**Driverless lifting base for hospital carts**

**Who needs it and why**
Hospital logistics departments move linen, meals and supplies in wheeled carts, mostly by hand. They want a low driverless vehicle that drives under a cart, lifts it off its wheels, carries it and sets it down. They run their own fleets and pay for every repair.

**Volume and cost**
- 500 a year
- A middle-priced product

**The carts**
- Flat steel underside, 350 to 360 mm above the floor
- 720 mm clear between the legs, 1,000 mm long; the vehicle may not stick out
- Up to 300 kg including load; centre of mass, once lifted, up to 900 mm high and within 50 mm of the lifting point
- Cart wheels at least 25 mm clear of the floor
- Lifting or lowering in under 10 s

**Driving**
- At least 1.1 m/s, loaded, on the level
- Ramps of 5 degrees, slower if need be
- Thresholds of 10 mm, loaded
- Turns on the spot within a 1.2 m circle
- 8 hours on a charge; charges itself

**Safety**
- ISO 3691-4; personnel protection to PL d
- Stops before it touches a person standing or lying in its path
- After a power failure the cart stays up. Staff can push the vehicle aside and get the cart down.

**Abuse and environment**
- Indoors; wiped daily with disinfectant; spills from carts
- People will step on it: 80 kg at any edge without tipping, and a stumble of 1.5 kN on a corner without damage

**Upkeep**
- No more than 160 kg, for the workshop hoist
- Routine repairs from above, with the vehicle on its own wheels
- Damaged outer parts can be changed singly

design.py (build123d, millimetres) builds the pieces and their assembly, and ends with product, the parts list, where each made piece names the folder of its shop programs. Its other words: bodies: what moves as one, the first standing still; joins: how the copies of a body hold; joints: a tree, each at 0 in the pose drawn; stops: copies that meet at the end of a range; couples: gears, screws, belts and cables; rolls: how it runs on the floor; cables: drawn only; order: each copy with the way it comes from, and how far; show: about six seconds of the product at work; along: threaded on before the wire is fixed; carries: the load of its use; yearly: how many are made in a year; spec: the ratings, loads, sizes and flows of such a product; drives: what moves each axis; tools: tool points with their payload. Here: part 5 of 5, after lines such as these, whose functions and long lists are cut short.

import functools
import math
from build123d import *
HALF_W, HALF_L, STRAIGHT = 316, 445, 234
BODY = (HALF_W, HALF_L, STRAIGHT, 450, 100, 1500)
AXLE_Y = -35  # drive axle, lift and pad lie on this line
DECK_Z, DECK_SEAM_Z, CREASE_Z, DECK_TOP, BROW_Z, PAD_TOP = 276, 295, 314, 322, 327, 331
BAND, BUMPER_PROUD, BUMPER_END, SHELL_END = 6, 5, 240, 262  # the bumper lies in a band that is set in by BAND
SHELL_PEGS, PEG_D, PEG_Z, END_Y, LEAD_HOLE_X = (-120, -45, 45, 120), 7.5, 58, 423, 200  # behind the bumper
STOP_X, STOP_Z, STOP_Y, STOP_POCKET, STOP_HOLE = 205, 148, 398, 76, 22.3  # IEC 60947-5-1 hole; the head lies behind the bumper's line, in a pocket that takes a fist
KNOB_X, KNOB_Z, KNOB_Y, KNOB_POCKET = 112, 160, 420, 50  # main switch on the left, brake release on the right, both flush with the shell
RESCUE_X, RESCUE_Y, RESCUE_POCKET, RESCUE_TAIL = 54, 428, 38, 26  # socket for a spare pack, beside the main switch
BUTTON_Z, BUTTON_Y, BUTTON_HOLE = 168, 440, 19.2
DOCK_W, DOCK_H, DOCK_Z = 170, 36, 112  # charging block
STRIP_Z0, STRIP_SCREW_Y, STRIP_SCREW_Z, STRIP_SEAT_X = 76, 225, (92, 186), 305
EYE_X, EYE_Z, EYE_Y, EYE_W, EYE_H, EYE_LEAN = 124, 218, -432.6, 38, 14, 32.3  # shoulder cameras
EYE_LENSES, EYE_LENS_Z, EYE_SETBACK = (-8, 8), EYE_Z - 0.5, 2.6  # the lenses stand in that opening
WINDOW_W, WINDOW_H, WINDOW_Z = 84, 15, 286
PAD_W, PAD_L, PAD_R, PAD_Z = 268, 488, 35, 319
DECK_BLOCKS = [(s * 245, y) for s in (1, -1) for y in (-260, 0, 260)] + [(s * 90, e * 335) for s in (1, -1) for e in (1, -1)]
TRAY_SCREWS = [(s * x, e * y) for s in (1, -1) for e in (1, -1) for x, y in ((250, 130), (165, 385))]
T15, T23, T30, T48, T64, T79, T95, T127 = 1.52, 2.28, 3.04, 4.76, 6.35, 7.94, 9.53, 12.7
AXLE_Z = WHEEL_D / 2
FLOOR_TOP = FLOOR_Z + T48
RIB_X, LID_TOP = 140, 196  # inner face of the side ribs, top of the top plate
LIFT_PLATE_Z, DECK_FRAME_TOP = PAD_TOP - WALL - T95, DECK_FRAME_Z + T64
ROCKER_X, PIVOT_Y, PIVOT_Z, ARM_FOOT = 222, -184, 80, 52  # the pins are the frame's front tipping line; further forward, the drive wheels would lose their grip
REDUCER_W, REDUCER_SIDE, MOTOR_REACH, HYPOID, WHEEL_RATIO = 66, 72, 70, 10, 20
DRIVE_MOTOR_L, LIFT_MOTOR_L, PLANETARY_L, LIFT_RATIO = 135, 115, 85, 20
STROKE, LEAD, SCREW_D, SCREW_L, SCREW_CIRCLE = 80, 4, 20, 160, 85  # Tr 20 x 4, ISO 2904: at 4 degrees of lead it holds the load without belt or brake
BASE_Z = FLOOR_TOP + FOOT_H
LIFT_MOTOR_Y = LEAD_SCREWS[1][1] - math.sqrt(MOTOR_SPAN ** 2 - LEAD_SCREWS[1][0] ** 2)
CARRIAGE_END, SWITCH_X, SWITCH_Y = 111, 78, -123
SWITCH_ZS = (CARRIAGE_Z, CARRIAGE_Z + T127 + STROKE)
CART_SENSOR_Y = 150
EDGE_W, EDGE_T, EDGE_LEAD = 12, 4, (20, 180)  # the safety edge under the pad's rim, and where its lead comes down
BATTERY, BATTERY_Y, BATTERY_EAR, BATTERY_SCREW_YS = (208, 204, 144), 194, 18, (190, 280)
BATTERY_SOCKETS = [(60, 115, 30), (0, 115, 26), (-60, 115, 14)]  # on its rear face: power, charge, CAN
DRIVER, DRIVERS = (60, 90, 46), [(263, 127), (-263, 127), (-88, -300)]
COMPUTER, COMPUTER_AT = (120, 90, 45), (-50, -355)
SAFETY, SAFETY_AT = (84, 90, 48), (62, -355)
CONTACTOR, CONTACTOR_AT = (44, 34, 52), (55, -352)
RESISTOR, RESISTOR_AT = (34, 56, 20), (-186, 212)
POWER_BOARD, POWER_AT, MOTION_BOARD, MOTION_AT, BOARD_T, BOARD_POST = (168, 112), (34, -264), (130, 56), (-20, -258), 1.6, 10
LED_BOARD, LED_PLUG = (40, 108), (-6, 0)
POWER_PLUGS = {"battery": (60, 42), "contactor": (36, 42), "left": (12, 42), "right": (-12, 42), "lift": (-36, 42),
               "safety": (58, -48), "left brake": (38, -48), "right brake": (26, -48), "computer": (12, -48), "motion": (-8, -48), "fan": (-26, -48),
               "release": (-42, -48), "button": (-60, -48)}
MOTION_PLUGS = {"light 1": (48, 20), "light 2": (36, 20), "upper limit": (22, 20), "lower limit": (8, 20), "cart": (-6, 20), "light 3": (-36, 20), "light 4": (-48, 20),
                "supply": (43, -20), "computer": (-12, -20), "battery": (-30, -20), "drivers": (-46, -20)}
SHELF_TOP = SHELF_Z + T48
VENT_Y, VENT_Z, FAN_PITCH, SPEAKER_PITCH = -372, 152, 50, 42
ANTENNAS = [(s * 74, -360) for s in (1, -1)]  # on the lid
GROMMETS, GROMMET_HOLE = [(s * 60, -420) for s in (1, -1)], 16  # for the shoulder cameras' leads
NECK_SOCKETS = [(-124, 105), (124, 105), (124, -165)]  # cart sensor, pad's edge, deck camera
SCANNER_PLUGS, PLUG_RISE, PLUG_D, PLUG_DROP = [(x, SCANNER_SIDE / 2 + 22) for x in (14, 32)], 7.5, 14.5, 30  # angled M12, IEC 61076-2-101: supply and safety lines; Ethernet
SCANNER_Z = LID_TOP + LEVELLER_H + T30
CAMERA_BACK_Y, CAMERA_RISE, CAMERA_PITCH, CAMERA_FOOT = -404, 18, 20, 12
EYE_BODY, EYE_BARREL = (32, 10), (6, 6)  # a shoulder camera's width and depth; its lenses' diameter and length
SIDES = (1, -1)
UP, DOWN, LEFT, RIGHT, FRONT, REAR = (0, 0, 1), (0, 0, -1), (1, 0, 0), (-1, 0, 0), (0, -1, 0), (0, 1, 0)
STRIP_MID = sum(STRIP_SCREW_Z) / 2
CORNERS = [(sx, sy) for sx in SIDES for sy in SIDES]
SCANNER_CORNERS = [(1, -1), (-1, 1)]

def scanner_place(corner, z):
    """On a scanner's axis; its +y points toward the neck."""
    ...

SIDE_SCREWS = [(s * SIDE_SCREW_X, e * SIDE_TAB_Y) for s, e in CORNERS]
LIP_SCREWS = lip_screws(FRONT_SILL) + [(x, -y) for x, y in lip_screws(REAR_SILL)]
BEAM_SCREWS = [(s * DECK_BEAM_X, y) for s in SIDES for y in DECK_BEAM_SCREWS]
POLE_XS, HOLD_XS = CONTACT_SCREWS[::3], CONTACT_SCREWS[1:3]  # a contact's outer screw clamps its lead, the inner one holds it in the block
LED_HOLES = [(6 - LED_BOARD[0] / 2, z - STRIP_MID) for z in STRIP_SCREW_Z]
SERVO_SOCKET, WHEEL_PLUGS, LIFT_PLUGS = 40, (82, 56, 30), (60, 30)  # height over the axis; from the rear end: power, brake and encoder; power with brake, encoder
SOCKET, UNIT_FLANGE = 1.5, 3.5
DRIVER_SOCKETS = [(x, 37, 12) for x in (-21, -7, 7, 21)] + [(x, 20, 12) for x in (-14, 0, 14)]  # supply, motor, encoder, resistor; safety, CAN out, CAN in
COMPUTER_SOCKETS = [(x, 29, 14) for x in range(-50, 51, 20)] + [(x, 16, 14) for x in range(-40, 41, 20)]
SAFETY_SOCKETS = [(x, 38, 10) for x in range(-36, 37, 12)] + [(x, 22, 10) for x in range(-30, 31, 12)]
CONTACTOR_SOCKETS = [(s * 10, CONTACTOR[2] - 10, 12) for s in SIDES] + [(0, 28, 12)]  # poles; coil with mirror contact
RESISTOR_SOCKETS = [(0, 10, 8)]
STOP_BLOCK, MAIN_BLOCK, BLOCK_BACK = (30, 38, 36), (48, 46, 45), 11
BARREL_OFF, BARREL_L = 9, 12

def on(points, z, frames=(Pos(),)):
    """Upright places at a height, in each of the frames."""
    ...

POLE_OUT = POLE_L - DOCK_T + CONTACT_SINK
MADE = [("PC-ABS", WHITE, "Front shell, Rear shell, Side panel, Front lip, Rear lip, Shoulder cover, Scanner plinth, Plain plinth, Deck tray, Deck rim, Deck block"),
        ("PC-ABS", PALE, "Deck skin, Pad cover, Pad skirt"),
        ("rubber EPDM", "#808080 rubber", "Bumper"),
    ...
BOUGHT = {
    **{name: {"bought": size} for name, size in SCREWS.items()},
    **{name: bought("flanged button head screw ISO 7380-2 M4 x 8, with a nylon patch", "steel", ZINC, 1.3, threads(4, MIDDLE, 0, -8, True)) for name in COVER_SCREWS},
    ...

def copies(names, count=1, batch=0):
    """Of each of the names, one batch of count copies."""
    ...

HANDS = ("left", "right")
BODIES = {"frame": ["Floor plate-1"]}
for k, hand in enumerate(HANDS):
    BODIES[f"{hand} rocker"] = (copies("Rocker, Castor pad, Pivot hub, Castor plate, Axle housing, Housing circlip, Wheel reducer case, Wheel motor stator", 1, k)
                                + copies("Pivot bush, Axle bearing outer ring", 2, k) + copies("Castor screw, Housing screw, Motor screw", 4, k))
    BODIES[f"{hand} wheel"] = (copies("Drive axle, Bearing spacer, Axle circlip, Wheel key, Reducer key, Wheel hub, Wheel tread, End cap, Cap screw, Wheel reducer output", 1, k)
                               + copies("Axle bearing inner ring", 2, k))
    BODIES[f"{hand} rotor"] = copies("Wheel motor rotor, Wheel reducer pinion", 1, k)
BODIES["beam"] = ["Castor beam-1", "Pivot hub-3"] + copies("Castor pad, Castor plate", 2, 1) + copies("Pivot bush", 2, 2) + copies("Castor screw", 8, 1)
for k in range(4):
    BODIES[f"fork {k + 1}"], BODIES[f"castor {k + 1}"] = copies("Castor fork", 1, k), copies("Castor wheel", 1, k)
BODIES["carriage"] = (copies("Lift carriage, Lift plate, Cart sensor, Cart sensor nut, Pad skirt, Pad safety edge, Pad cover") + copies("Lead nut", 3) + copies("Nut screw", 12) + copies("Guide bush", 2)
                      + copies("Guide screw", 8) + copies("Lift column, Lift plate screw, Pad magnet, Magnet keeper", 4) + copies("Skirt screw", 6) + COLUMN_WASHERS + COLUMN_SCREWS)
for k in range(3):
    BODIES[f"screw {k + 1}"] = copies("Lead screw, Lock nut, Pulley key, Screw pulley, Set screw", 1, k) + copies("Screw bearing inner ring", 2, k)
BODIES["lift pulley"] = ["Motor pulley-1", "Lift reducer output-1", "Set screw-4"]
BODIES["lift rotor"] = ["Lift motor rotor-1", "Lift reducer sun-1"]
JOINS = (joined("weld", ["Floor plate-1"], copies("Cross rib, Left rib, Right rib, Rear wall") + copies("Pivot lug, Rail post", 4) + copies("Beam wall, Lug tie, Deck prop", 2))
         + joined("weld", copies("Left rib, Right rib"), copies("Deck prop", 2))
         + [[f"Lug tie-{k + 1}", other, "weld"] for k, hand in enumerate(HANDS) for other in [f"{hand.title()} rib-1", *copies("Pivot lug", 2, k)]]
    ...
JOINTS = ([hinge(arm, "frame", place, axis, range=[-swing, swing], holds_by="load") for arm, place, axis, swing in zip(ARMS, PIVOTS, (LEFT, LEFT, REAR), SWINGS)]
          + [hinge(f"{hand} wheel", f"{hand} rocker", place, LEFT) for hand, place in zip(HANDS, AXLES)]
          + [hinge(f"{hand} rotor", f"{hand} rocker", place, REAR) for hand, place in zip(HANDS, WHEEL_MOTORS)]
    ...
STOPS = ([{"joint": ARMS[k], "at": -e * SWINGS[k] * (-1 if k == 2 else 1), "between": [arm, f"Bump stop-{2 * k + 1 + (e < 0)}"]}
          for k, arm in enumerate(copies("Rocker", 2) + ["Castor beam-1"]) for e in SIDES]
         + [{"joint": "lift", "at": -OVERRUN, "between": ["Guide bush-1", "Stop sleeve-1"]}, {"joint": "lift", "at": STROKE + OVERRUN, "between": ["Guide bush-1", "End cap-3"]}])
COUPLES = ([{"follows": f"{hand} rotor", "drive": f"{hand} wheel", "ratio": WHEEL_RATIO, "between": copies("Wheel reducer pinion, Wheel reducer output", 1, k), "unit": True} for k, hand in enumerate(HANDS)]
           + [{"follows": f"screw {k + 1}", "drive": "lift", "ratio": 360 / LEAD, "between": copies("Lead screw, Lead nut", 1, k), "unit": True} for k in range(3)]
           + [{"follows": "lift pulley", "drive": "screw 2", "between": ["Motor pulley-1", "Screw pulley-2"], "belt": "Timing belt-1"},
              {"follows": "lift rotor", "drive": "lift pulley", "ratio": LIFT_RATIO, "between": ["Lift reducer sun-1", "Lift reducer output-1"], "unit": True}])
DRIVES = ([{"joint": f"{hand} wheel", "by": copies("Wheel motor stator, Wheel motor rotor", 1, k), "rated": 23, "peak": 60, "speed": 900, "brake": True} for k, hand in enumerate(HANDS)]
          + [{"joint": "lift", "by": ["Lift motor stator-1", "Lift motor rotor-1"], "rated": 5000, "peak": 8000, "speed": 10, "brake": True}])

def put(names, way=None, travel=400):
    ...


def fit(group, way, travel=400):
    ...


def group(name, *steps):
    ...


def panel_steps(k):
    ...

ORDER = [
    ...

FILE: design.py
    group("rear shell", put("Rear shell"), put(copies("Stop button", 2) + copies("Main switch knob, Brake release knob, Rescue socket, Power button"), REAR),
          put(copies("Stop button nut", 2) + copies("Main switch nut, Brake release nut, Rescue socket nut, Power button nut"), FRONT),
          put(copies("Stop button contacts", 2) + copies("Main switch, Brake release switch"), FRONT), put(["Switch strip-2"], REAR), put(["Bumper-2"], REAR)),
    group("front shell", put("Front shell"), put("Switch strip", FRONT), put("Bumper", FRONT)),
    fit("front shell", FRONT), fit("rear shell", REAR), put(copies("Shell screw", 2), DOWN), put(copies("Shell screw", 2, 1), REAR), put("Front lip, Rear lip", DOWN),
    *panel_steps(0), *panel_steps(1), put(copies("Sill screw", len(LIP_SCREWS + SIDE_SCREWS)), DOWN),
    put("Battery", UP), put(copies("Battery screw", 4), UP),
    group("lid", put("Electronics lid"), put(copies("Antenna", 2), UP), put(copies("Antenna nut", 2), DOWN)), fit("lid", UP), put(copies("Lid screw", 4), UP),
    group("shoulder", put("Shoulder cover"), put(copies("Scanner plinth, Plain plinth", 2), UP), put(copies("Plinth screw", 8), DOWN), put(copies("Shoulder window", 2), FRONT)),
    fit("shoulder", UP), put(copies("Shoulder screw", 4), UP),
    group("deck", put("Deck skin"), put("Skirt wiper", UP), put(copies("Deck block", len(DECK_BLOCKS)) + copies("Drain spout", 2), DOWN), put("Deck rim", DOWN), put("Deck frame", DOWN), put(copies("Deck beam", 2), DOWN),
          put(copies("Deck beam screw", len(BEAM_SCREWS)), DOWN),
          put(copies("Deck block screw", len(DECK_BLOCKS)) + copies("Deck standoff", len(TRAY_SCREWS)), DOWN), fit("camera 3", DOWN), put(copies("Camera bracket screw", 2, 2), DOWN),
          put("Deck tray", DOWN), put(copies("Deck tray screw", len(TRAY_SCREWS)), DOWN), put("Deck window", FRONT)),
    fit("deck", UP), put(copies("Deck screw", 4), UP), put(copies("Well plug", 4), UP),
    group("pad", put("Lift plate"), put("Cart sensor", DOWN), put("Cart sensor nut", DOWN), put("Pad skirt", DOWN), put(copies("Skirt screw", 6), DOWN),
          put("Pad safety edge", DOWN), put(copies("Pad magnet", 4), UP)),
    fit("pad", UP), put(copies("Lift plate screw", 4), UP),
    group("pad cover", put("Pad cover"), put(copies("Magnet keeper", 4), DOWN)), fit("pad cover", UP),
]


# ======== Wiring

WAYS = {"+x": LEFT, "-x": RIGHT, "+y": REAR, "-y": FRONT, "+z": UP, "-z": DOWN}
RED, BLUE, GREY, DARK = "red rubber", "blue rubber", "grey rubber", "black rubber"  # 48 V, 24 and 12 V, signals, motors
BEND = 3.4  # diameters


def tip(x, y, z, way, body="frame"):
    """Where a lead leaves a part, and which way."""
    return body, Vector(x, y, z), Vector(WAYS[way])


def beside(plug, x):
    return plug[0], plug[1] + (x, 0, 0), plug[2]


def sockets(size, at, base, places):
    return [tip(at[0] + x, at[1] + size[1] / 2 + SOCKET, base + z, "+y") for x, z, _ in places]


def plugs(places, at, z):
    return {name: tip(at[0] + x, at[1] + y, z, "+z") for name, (x, y) in places.items()}


def lead(d, finish, start, run, finish_at, loop=()):
    """From one end to the other in straight runs with round corners; run gives the x, y or z at each corner in turn.
    loop: the free part at a moving end, as ends that follow each other up to start."""
    corners = [start[1]]
    for word in run.split():
        corners.append(Vector(*(float(word[1:]) if axis == word[0] else v for axis, v in zip("xyz", corners[-1]))))
    through = [*loop, start]
    for a, b, c in zip(corners, corners[1:], [*corners[2:], finish_at[1]]):
        before, after = (b - a).normalized(), (c - b).normalized()
        through += [("frame", b - before * BEND * d, before), ("frame", b + after * BEND * d, after)]
    through.append((*finish_at[:2], -finish_at[2]))
    return {"d": d, "finish": finish, "through": [[body, [round(v, 2) for v in at], [round(v, 3) for v in way]] for body, at, way in through]}


PACK_POWER, PACK_CHARGE, PACK_CAN = sockets(BATTERY, (0, BATTERY_Y), FLOOR_TOP, BATTERY_SOCKETS)
MAIN_IN, MAIN_OUT = (tip(KNOB_X, KNOB_Y - BLOCK_BACK - MAIN_BLOCK[2], KNOB_Z + e * 12, "-y") for e in SIDES)
MAIN_SPARE = [tip(KNOB_X - MAIN_BLOCK[0] / 2, 380, KNOB_Z + e * 4, "-x") for e in SIDES]
RESCUE = [tip(RESCUE_X, RESCUE_Y - RESCUE_TAIL, KNOB_Z + e * 4, "-y") for e in SIDES]
RELEASE = tip(-KNOB_X, KNOB_Y - BLOCK_BACK - STOP_BLOCK[2], KNOB_Z + 10, "-y")
RELEASE_LOOP = tip(-KNOB_X, KNOB_Y - BLOCK_BACK - STOP_BLOCK[2], KNOB_Z - 4, "-y")
STOP_LEADS = [tip(s * STOP_X, STOP_Y - BLOCK_BACK - STOP_BLOCK[2], STOP_Z + 14, "-y") for s in SIDES]
TERMINALS = [tip(x - s * BARREL_OFF, END_Y - POLE_OUT - BARREL_L, DOCK_Z, "-y") for s, x in zip(SIDES, POLE_XS)]
CONTACTOR_IN, CONTACTOR_OUT, COIL = sockets(CONTACTOR, CONTACTOR_AT, FLOOR_TOP, CONTACTOR_SOCKETS)
LEFT_DRIVER, RIGHT_DRIVER, LIFT_DRIVER = (dict(zip(("supply", "motor", "encoder", "resistor", "safety", "CAN out", "CAN in"), sockets(DRIVER, at, FLOOR_TOP, DRIVER_SOCKETS))) for at in DRIVERS)
PORTS = dict(zip(("supply", "right antenna", "right camera", "deck camera", "left camera", "left antenna", "serial", "speaker", "rear scanner", "front scanner", "safety"),
                 sockets(COMPUTER, COMPUTER_AT, SHELF_TOP, COMPUTER_SOCKETS)))
GUARDS = dict(zip(("computer", "right stop", "rear scanner", "edge", "left stop", "front scanner", "front strip", "rear strip", "right driver", "lift driver", "left driver", "contactor", "supply"),
                  sockets(SAFETY, SAFETY_AT, SHELF_TOP, SAFETY_SOCKETS)))
POWER = plugs(POWER_PLUGS, POWER_AT, FLOOR_TOP + BOARD_POST + BOARD_T + 11)
MOTION = plugs(MOTION_PLUGS, MOTION_AT, SHELF_TOP + BOARD_POST + BOARD_T + 7)
LAMPS = [tip(s * (STRIP_SEAT_X - 9.3), e * (STRIP_SCREW_Y - LED_HOLES[0][0] + LED_PLUG[0]), STRIP_MID, "-x" if s > 0 else "+x") for s, e in CORNERS]
MOTOR_X, SOCKET_Z, MOTOR_END = ROCKER_X - REDUCER_W / 2, AXLE_Z + HYPOID + SERVO_SOCKET, AXLE_Y + MOTOR_REACH + DRIVE_MOTOR_L
LEFT_LOOPS, RIGHT_LOOPS = ([[tip(s * MOTOR_X, MOTOR_END - back, SOCKET_Z, "+z", f"{hand} rocker")] for back in WHEEL_PLUGS] for s, hand in zip(SIDES, HANDS))
LOOP_Z, BRAKE_LOOP_X = 146, 236  # where the loops from a rocker end
LEFT_MOTOR, RIGHT_MOTOR = ([tip(x, MOTOR_END - back, LOOP_Z, "-z") for x, back in zip((driver["motor"][1].X, s * BRAKE_LOOP_X, driver["encoder"][1].X), WHEEL_PLUGS)]
                           for s, driver in zip(SIDES, (LEFT_DRIVER, RIGHT_DRIVER)))
LIFT_LEADS = [tip(0, AXLE_Y + LIFT_MOTOR_Y - SERVO_SOCKET, BASE_Z + PLANETARY_L + LIFT_MOTOR_L - back, "-y") for back in LIFT_PLUGS]
LIMITS = [tip(SWITCH_X + 14, AXLE_Y + SWITCH_Y + 5, z, "+x") for z in SWITCH_ZS]
FRONT_SCANNER, REAR_SCANNER = ([tip(*place.position, "-z") for place in on(SCANNER_PLUGS, PLUG_RISE - PLUG_DROP, [scanner_place(corner, SCANNER_Z)])] for corner in SCANNER_CORNERS)
EYES = [tip(s * (EYE_X - EYE_BODY[0] / 2 - 0.5), y, EYE_LENS_Z, "-x" if s > 0 else "+x") for s, (_, y) in zip(SIDES, GROMMETS)]
NECK_ABOVE = [tip(x - math.copysign(7.25, x), y, LID_TOP + 22, "-x" if x > 0 else "+x") for x, y in NECK_SOCKETS]
NECK_BELOW = [tip(x, y, LID_TOP - 16, "-z") for x, y in NECK_SOCKETS]
PACK_TOP = FLOOR_TOP + BATTERY[2] + 4  # the pad's two leads lie on the pack in loops, long enough to plug them in under the raised pad
CART_Y, EDGE_X, EDGE_Y, EDGE_START = AXLE_Y + CART_SENSOR_Y, EDGE_LEAD[0], AXLE_Y + EDGE_LEAD[1], AXLE_Y + (PAD_L - EDGE_W) / 2
CART_LOOP = [tip(0, CART_Y, LIFT_PLATE_Z - 45, "-z", "carriage")]
EDGE_LOOP = [tip(EDGE_X, y, LIFT_PLATE_Z + z, way, "carriage") for y, z, way in ((EDGE_START, 0, "+z"), (EDGE_START - 7, 7, "-y"), (EDGE_Y + 7, 7, "-y"), (EDGE_Y, 0, "-z"), (EDGE_Y, -45, "-z"))]
STRIP_LEAD_Y = HALF_L - BODY[5] + math.sqrt((BODY[5] - BAND) ** 2 - LEAD_HOLE_X ** 2)

# Rails. 48 V: the pack (60 A peak, 40 A fuse) > main switch (63 A) > power board > contactor (50 A) > three drivers (35 A peak each).
#   The main switch's second position cuts the pack off and takes the rescue socket instead: a spare pack with its own fuse then lowers the lift, drives, or opens the brakes.
#   The power button sets the board's latch and the motion board holds it; held for three seconds, or with the pack down to a tenth, it lets go, and all rails below are dead.
#   24 V 2.5 A: safety controller, and through it scanners, contactor coil, brake relay, the drivers' logic and the wheel brakes (38 W in all).
#   24 V 0.83 A: motion board with lights and proximity switches; fan (9 W).
#   12 V 3.3 A: computer, which feeds the cameras with 5 V and drives the loudspeaker (34 W).
# Brake release. 48 V ahead of latch and contactor > its own fuse > key, which springs back > 24 V 0.83 A > both stop buttons' third contacts > the brake relay's resting contact > wheel brakes.
#   While the robot runs, the safety controller holds the relay, and the key does nothing. It lets go only at rest, with the key turned and the contactor read back open;
#   it takes the brakes back, and closes them, above 0.3 m/s or on a switch strip. With the controller dead, they are open only while the key is held and neither stop button is pressed.
# Stops. Scanners, stop buttons and switch strips are two-channel inputs of the safety controller. Its lead to each driver carries logic supply, SS1, two STO channels and the encoder's repeat.
#   On any of them the drivers brake with 23 N m a wheel at most, their limit also in normal running: 1.5 m/s2 with the payload on the level, 0.65 down a ramp of 5 degrees, which is taken at 0.8 m/s.
#   The controller watches both wheels' encoders; at rest, or if the ramp is missed, it sets STO and closes the brakes.
#   A stop button or a fault then also drops the contactor, whose mirror contact is read back; it closes again only after the precharge. The right driver's chopper takes the resistor.
#   The pad's safety edge stops a lowering lift, which then rises by 20 mm. The lift's driver releases its brake; its screws hold the load by themselves.
# Fields. Three pairs of outputs go to both scanners and choose one of eight field sets, from the wheels' and the lift's safety encoders: with the pad down or up, each for
#   fast ahead, slow ahead, reversing or turning, and creeping under a cart or into the dock. Those for the raised pad leave out the cart's legs; the controller limits the speed to suit each set.
#   Outputs: 3 x 3 to the drivers, 6 for the fields, contactor, precharge, brakes and brake relay: 19 of 20.
# The motion board reads limit switches, cart sensor and power button; it talks RS-232 to the computer, and CAN to the pack and, in a chain, to the drivers.
# Each scanner sends its scans to the computer by Ethernet. The pack keeps the charging contacts dead until it finds the charger's voltage on them.
# Battery, charging and contactor leads are single cores; the others hold all the cores of their plug and are drawn as one
CABLES = [
    lead(5, RED, beside(PACK_POWER, 8), "y344 z114 x124 z172", beside(MAIN_IN, 12)),  # pack to main switch, plus, 6 mm2
    lead(5, DARK, beside(PACK_POWER, -8), "y380 z114 y344 z172 x100", beside(MAIN_IN, -12)),  # pack to main switch, minus
    lead(5, RED, beside(MAIN_OUT, 12), "y344 x88 y308 x132 y-180 x60 y-260 x97.6 z87 y-222", beside(POWER["battery"], 3.6)),  # main switch to power board, plus
    lead(5, DARK, beside(MAIN_OUT, -12), "y344 z183 x168 y188 z141 x132 y-180 x90.4 y-260 z87 y-222", beside(POWER["battery"], -3.6)),  # main switch to power board, minus
    lead(4, RED, RESCUE[0], "y380", MAIN_SPARE[0]),  # rescue socket to main switch, plus, 4 mm2
    lead(4, DARK, RESCUE[1], "y380", MAIN_SPARE[1]),  # rescue socket to main switch, minus
    lead(4, RED, TERMINALS[0], "y340 z149.8 x7", beside(PACK_CHARGE, 7)),  # charging, plus
    lead(4, DARK, TERMINALS[1], "y340 z149.8 x-7", beside(PACK_CHARGE, -7)),  # charging, minus
    lead(5, RED, beside(POWER["contactor"], 3.6), "z81 y-268 z117 x112 z76.8 x65", CONTACTOR_IN),  # to the contactor
    lead(5, RED, CONTACTOR_OUT, "y-312 x8 y-240 x66.4 z117 y-276 z81 y-222", beside(POWER["contactor"], -3.6)),  # from the contactor
    lead(7, RED, POWER["left"], "z126 y-168 x132 y152 z75 y204 z150 x242 z71.8", LEFT_DRIVER["supply"]),  # left driver, 2 x 2.5 mm2
    lead(7, RED, POWER["right"], "z87 y-272 x-60 y-216 z138 y-164 x-132 y204 x-284 z71.8", RIGHT_DRIVER["supply"]),  # right driver
    lead(7, RED, POWER["lift"], "z96 y-272 x-52 y-216 z147 x-109 z71.8", LIFT_DRIVER["supply"]),  # lift driver
    lead(7, DARK, LEFT_MOTOR[0], "z120 y204 z71.8", LEFT_DRIVER["motor"], LEFT_LOOPS[0]),  # left motor
    lead(3, BLUE, LEFT_MOTOR[1], "z132 y76 z156 x152 z135 y-104 x112 y-208 z75 y-312 x72", POWER["left brake"], LEFT_LOOPS[1]),  # left brake
    lead(4, GREY, LEFT_MOTOR[2], "z129 y192 z71.8", LEFT_DRIVER["encoder"], LEFT_LOOPS[2]),  # left encoder
    lead(7, DARK, RIGHT_MOTOR[0], "z120 y204 z71.8", RIGHT_DRIVER["motor"], RIGHT_LOOPS[0]),  # right motor
    lead(3, BLUE, RIGHT_MOTOR[1], "z123 y172 z144 x-132 y-164 x-52 y-208 z87 x60 y-312", POWER["right brake"], RIGHT_LOOPS[1]),  # right brake
    lead(4, GREY, RIGHT_MOTOR[2], "z129 y192 z71.8", RIGHT_DRIVER["encoder"], RIGHT_LOOPS[2]),  # right encoder
    lead(6, DARK, LIFT_LEADS[0], "y-216 x-95 y-172 z141 y-220 z71.8", LIFT_DRIVER["motor"]),  # lift motor and brake
    lead(4, GREY, LIFT_LEADS[1], "y-208 x-32 y-180 z153 y-208 x-81 z71.8", LIFT_DRIVER["encoder"]),  # lift encoder
    lead(4, RED, RIGHT_DRIVER["resistor"], "y192 z102 x-156 z44.8 y260 x-186", sockets(RESISTOR, RESISTOR_AT, FLOOR_TOP, RESISTOR_SOCKETS)[0]),  # braking resistor
    lead(4, GREY, GUARDS["left driver"], "y-208 z183 x104 z153 y-180 x132 y196 x249 z54.8", LEFT_DRIVER["safety"]),  # left driver's STO, SS1, logic supply and encoder repeat
    lead(4, GREY, GUARDS["right driver"], "y-188 z174 x-129 y196 z144 x-277 z54.8", RIGHT_DRIVER["safety"]),  # the same for the right driver
    lead(4, GREY, GUARDS["lift driver"], "y-216 z90 x-44 z54.8 x-102", LIFT_DRIVER["safety"]),  # the same for the lift driver
    lead(3, GREY, MOTION["drivers"], "z156 y-220 x-44 z54.8 x-74", LIFT_DRIVER["CAN in"]),  # CAN to the lift driver
    lead(3, GREY, LIFT_DRIVER["CAN out"], "y-220 z126 y-168 x-132 z150 y192 x-249 z54.8", RIGHT_DRIVER["CAN in"]),  # CAN on to the right driver
    lead(3, GREY, RIGHT_DRIVER["CAN out"], "y192 z186 y376 x277 y188 z54.8", LEFT_DRIVER["CAN in"]),  # CAN on to the left driver
    lead(3, GREY, MOTION["battery"], "z156 y-300 x-104 y-156 z123 x-128 y300 z149.8 y324 x-60", PACK_CAN),  # CAN to the pack
    lead(4, BLUE, POWER["computer"], "z102 x76 y-272 z148.5 x-100", PORTS["supply"]),  # 12 V, computer
    lead(4, BLUE, POWER["safety"], "z78 y-276 z141.5", GUARDS["supply"]),  # 24 V, safety controller; its outputs for brakes, brake relay and precharge, and the release's signal
    lead(3, BLUE, POWER["motion"], "z72 y-278 x80 z153 x23", MOTION["supply"]),  # 24 V, motion board; latch and button signals
    lead(3, BLUE, POWER["fan"], "z72 y-220 z152 y-268 x-155", tip(-RIB_X - 15, VENT_Y + 30, VENT_Z, "+y")),  # 24 V, fan
    lead(4, RED, RELEASE, "y320 z132 x-148 y-80 x-120 y-224 x-8 z72 y-312", POWER["release"]),  # brake release, 4 cores: its key, and the loop through the stop buttons
    lead(3, BLUE, beside(RELEASE_LOOP, 6), "y336 x174 z183 x197 z162", beside(STOP_LEADS[0], -8)),  # that loop, from the key's terminals to the left stop button's third contact and back
    lead(3, BLUE, beside(RELEASE_LOOP, -6), "y340 z183 x-197 z162", beside(STOP_LEADS[1], 8)),  # and on to the right one's
    lead(3, GREY, tip(0, BUTTON_Y - 30, BUTTON_Z, "-y"), "y312 x-132 y-188 x-26 z132 y-212 z81 y-312", POWER["button"]),  # power button
    lead(3, BLUE, GUARDS["contactor"], "y-292 z168 y-252 z93 x55 y-316 z62.8", COIL),  # contactor's coil and mirror contact
    lead(3, GREY, GUARDS["computer"], "y-292 x-10 z135.5", PORTS["safety"]),  # Ethernet, safety controller to computer
    lead(3, GREY, MOTION["computer"], "z159 x-90 z135.5", PORTS["serial"]),  # RS-232, motion board to computer
    lead(5, GREY, FRONT_SCANNER[0], "z157.5 x86", GUARDS["front scanner"]),  # front scanner, 12 cores: supply, safety outputs and field choice
    lead(3, GREY, FRONT_SCANNER[1], "z163 y-264 x-30 y-292 z135.5", PORTS["front scanner"]),  # front scanner, Ethernet
    lead(5, GREY, REAR_SCANNER[0], "z157.5 y174 x-132 y-158 x-36 z123 y-206 x16 z157.5 x50", GUARDS["rear scanner"]),  # the same for the rear scanner
    lead(3, GREY, REAR_SCANNER[1], "z162.5 x-132 y-188 x-88 z135.5 y-288 x-50", PORTS["rear scanner"]),  # rear scanner, Ethernet
    lead(3, GREY, STOP_LEADS[0], "y170 x132 y-174 x104 z135 y-298 x74 z157.5", GUARDS["left stop"]),  # left stop button
    lead(3, GREY, STOP_LEADS[1], "y316 x-132 z126 y-164 x-40 y-212 z157.5 x38", GUARDS["right stop"]),  # right stop button
    lead(3, GREY, tip(LEAD_HOLE_X, -STRIP_LEAD_Y, PEG_Z, "+y"), "y-404 x156 y-376 z157.5 y-292 x98", GUARDS["front strip"]),  # front switch strip
    lead(3, GREY, tip(-LEAD_HOLE_X, STRIP_LEAD_Y, PEG_Z, "-y"), "y408 x-156 y376 z174 x-132 y-188 z141.5 x-108 y-284 x32", GUARDS["rear strip"]),  # rear switch strip
    lead(3, GREY, EYES[0], "x60 z178 y-292 x-20 z148.5", PORTS["left camera"]),  # left camera
    lead(3, GREY, EYES[1], "x-60 z183 y-292 z148.5", PORTS["right camera"]),  # right camera
    lead(3, GREY, tip(30, CAMERA_BACK_Y - 9, WINDOW_Z, "+x"), "x48 y-264 x112 z243 y-212 z218 x88 y-165", NECK_ABOVE[2]),  # deck camera, to its socket in the neck
    lead(3, GREY, NECK_BELOW[2], "z126 y-188 z148.5 y-284 x-40", PORTS["deck camera"]),  # and on to the computer
    lead(2, DARK, tip(*ANTENNAS[0], LID_TOP + T15 - 12, "-z"), "z171 x0 y-296 z148.5", PORTS["left antenna"]),  # left antenna
    lead(2, DARK, tip(*ANTENNAS[1], LID_TOP + T15 - 12, "-z"), "z168 x-96 y-296 z148.5 x-80", PORTS["right antenna"]),  # right antenna
    lead(3, GREY, tip(RIB_X - 22, VENT_Y + 20, VENT_Z, "+y"), "y-288 x-48 z174 x-70 z135.5", PORTS["speaker"]),  # loudspeaker
    lead(3, BLUE, MOTION["light 1"], "z162 x272 y-212 z139 y-233", LAMPS[1]),  # front left light
    lead(3, BLUE, MOTION["light 2"], "z162 y-212 x40 z139 y-176 x104 y-120 x128 y233", LAMPS[0]),  # rear left light
    lead(3, BLUE, MOTION["light 3"], "z165 y-216 z144 y-184 z165 x-128 y192 z139 y233", LAMPS[2]),  # rear right light
    lead(3, BLUE, MOTION["light 4"], "z153 y-212 x-96 y-233 x-152 z183 x-280 z139", LAMPS[3]),  # front right light
    lead(3, GREY, LIMITS[0], "x108 y-212 z168 y-238 x-12", MOTION["lower limit"]),  # lower limit switch
    lead(3, GREY, LIMITS[1], "x102.5 y-184 x32 z153 y-212 x2 y-238", MOTION["upper limit"]),  # upper limit switch
    lead(3, GREY, tip(-50, CART_Y, PACK_TOP, "-x"), "x-100 y84 z218 y105", NECK_ABOVE[0], CART_LOOP),  # cart sensor, to its socket in the neck
    lead(3, GREY, NECK_BELOW[0], "z150 y-208 z171 x-26 y-238", MOTION["cart"]),  # and on to the motion board
    lead(2, GREY, tip(65, EDGE_Y, PACK_TOP, "+x"), "x104 y105 z218", NECK_ABOVE[1], EDGE_LOOP),  # the pad's safety edge, to its socket in the neck
    lead(3, GREY, NECK_BELOW[1], "z165 y-164 x62 z135 y-260 z157.5", GUARDS["edge"]),  # and on to the safety controller
]

PAYLOAD = 300
product = {
    "name": "Under-ride lifting robot base",
    "yearly": 500,
    "pieces": {**{name: {"folder": name.lower().replace(" ", "_"), "material": material, "finish": finish} for material, finish, names in MADE for name in names.split(", ")}, **BOUGHT},
    "bodies": BODIES,
    "joins": JOINS,
    "joints": JOINTS,
    "stops": STOPS,
    "couples": COUPLES,
    "drives": DRIVES,
    "tools": [{"on": "Pad cover-1", "at": [0, AXLE_Y, PAD_TOP], "payload_kg": PAYLOAD}],
    "rolls": {"along": list(FRONT), "wheels": [[f"{hand} wheel", f"Wheel tread-{k + 1}"] for k, hand in enumerate(HANDS)] + [[f"castor {k}", f"Castor wheel-{k}"] for k in range(1, 5)]},
    "cables": CABLES,
    "order": ORDER,
    "show": [{"light": True, "seconds": 0.4}, {"move": {"roll": 300}, "seconds": 1.3}, {"move": {"lift": STROKE}, "seconds": 1.5},
             {"move": {"roll": 700}, "seconds": 1.4}, {"move": {"lift": 0}, "seconds": 1.4}],
    "carries": [{"on": ["Pad cover-1"], "newtons": round(PAYLOAD * 9.81)}],
    "spec": {"size": [2 * (HALF_L + BUMPER_PROUD), 2 * (HALF_W + BUMPER_PROUD), PAD_TOP], "volts": 48, "run_hours": 8,
             "grams": 133000},
}
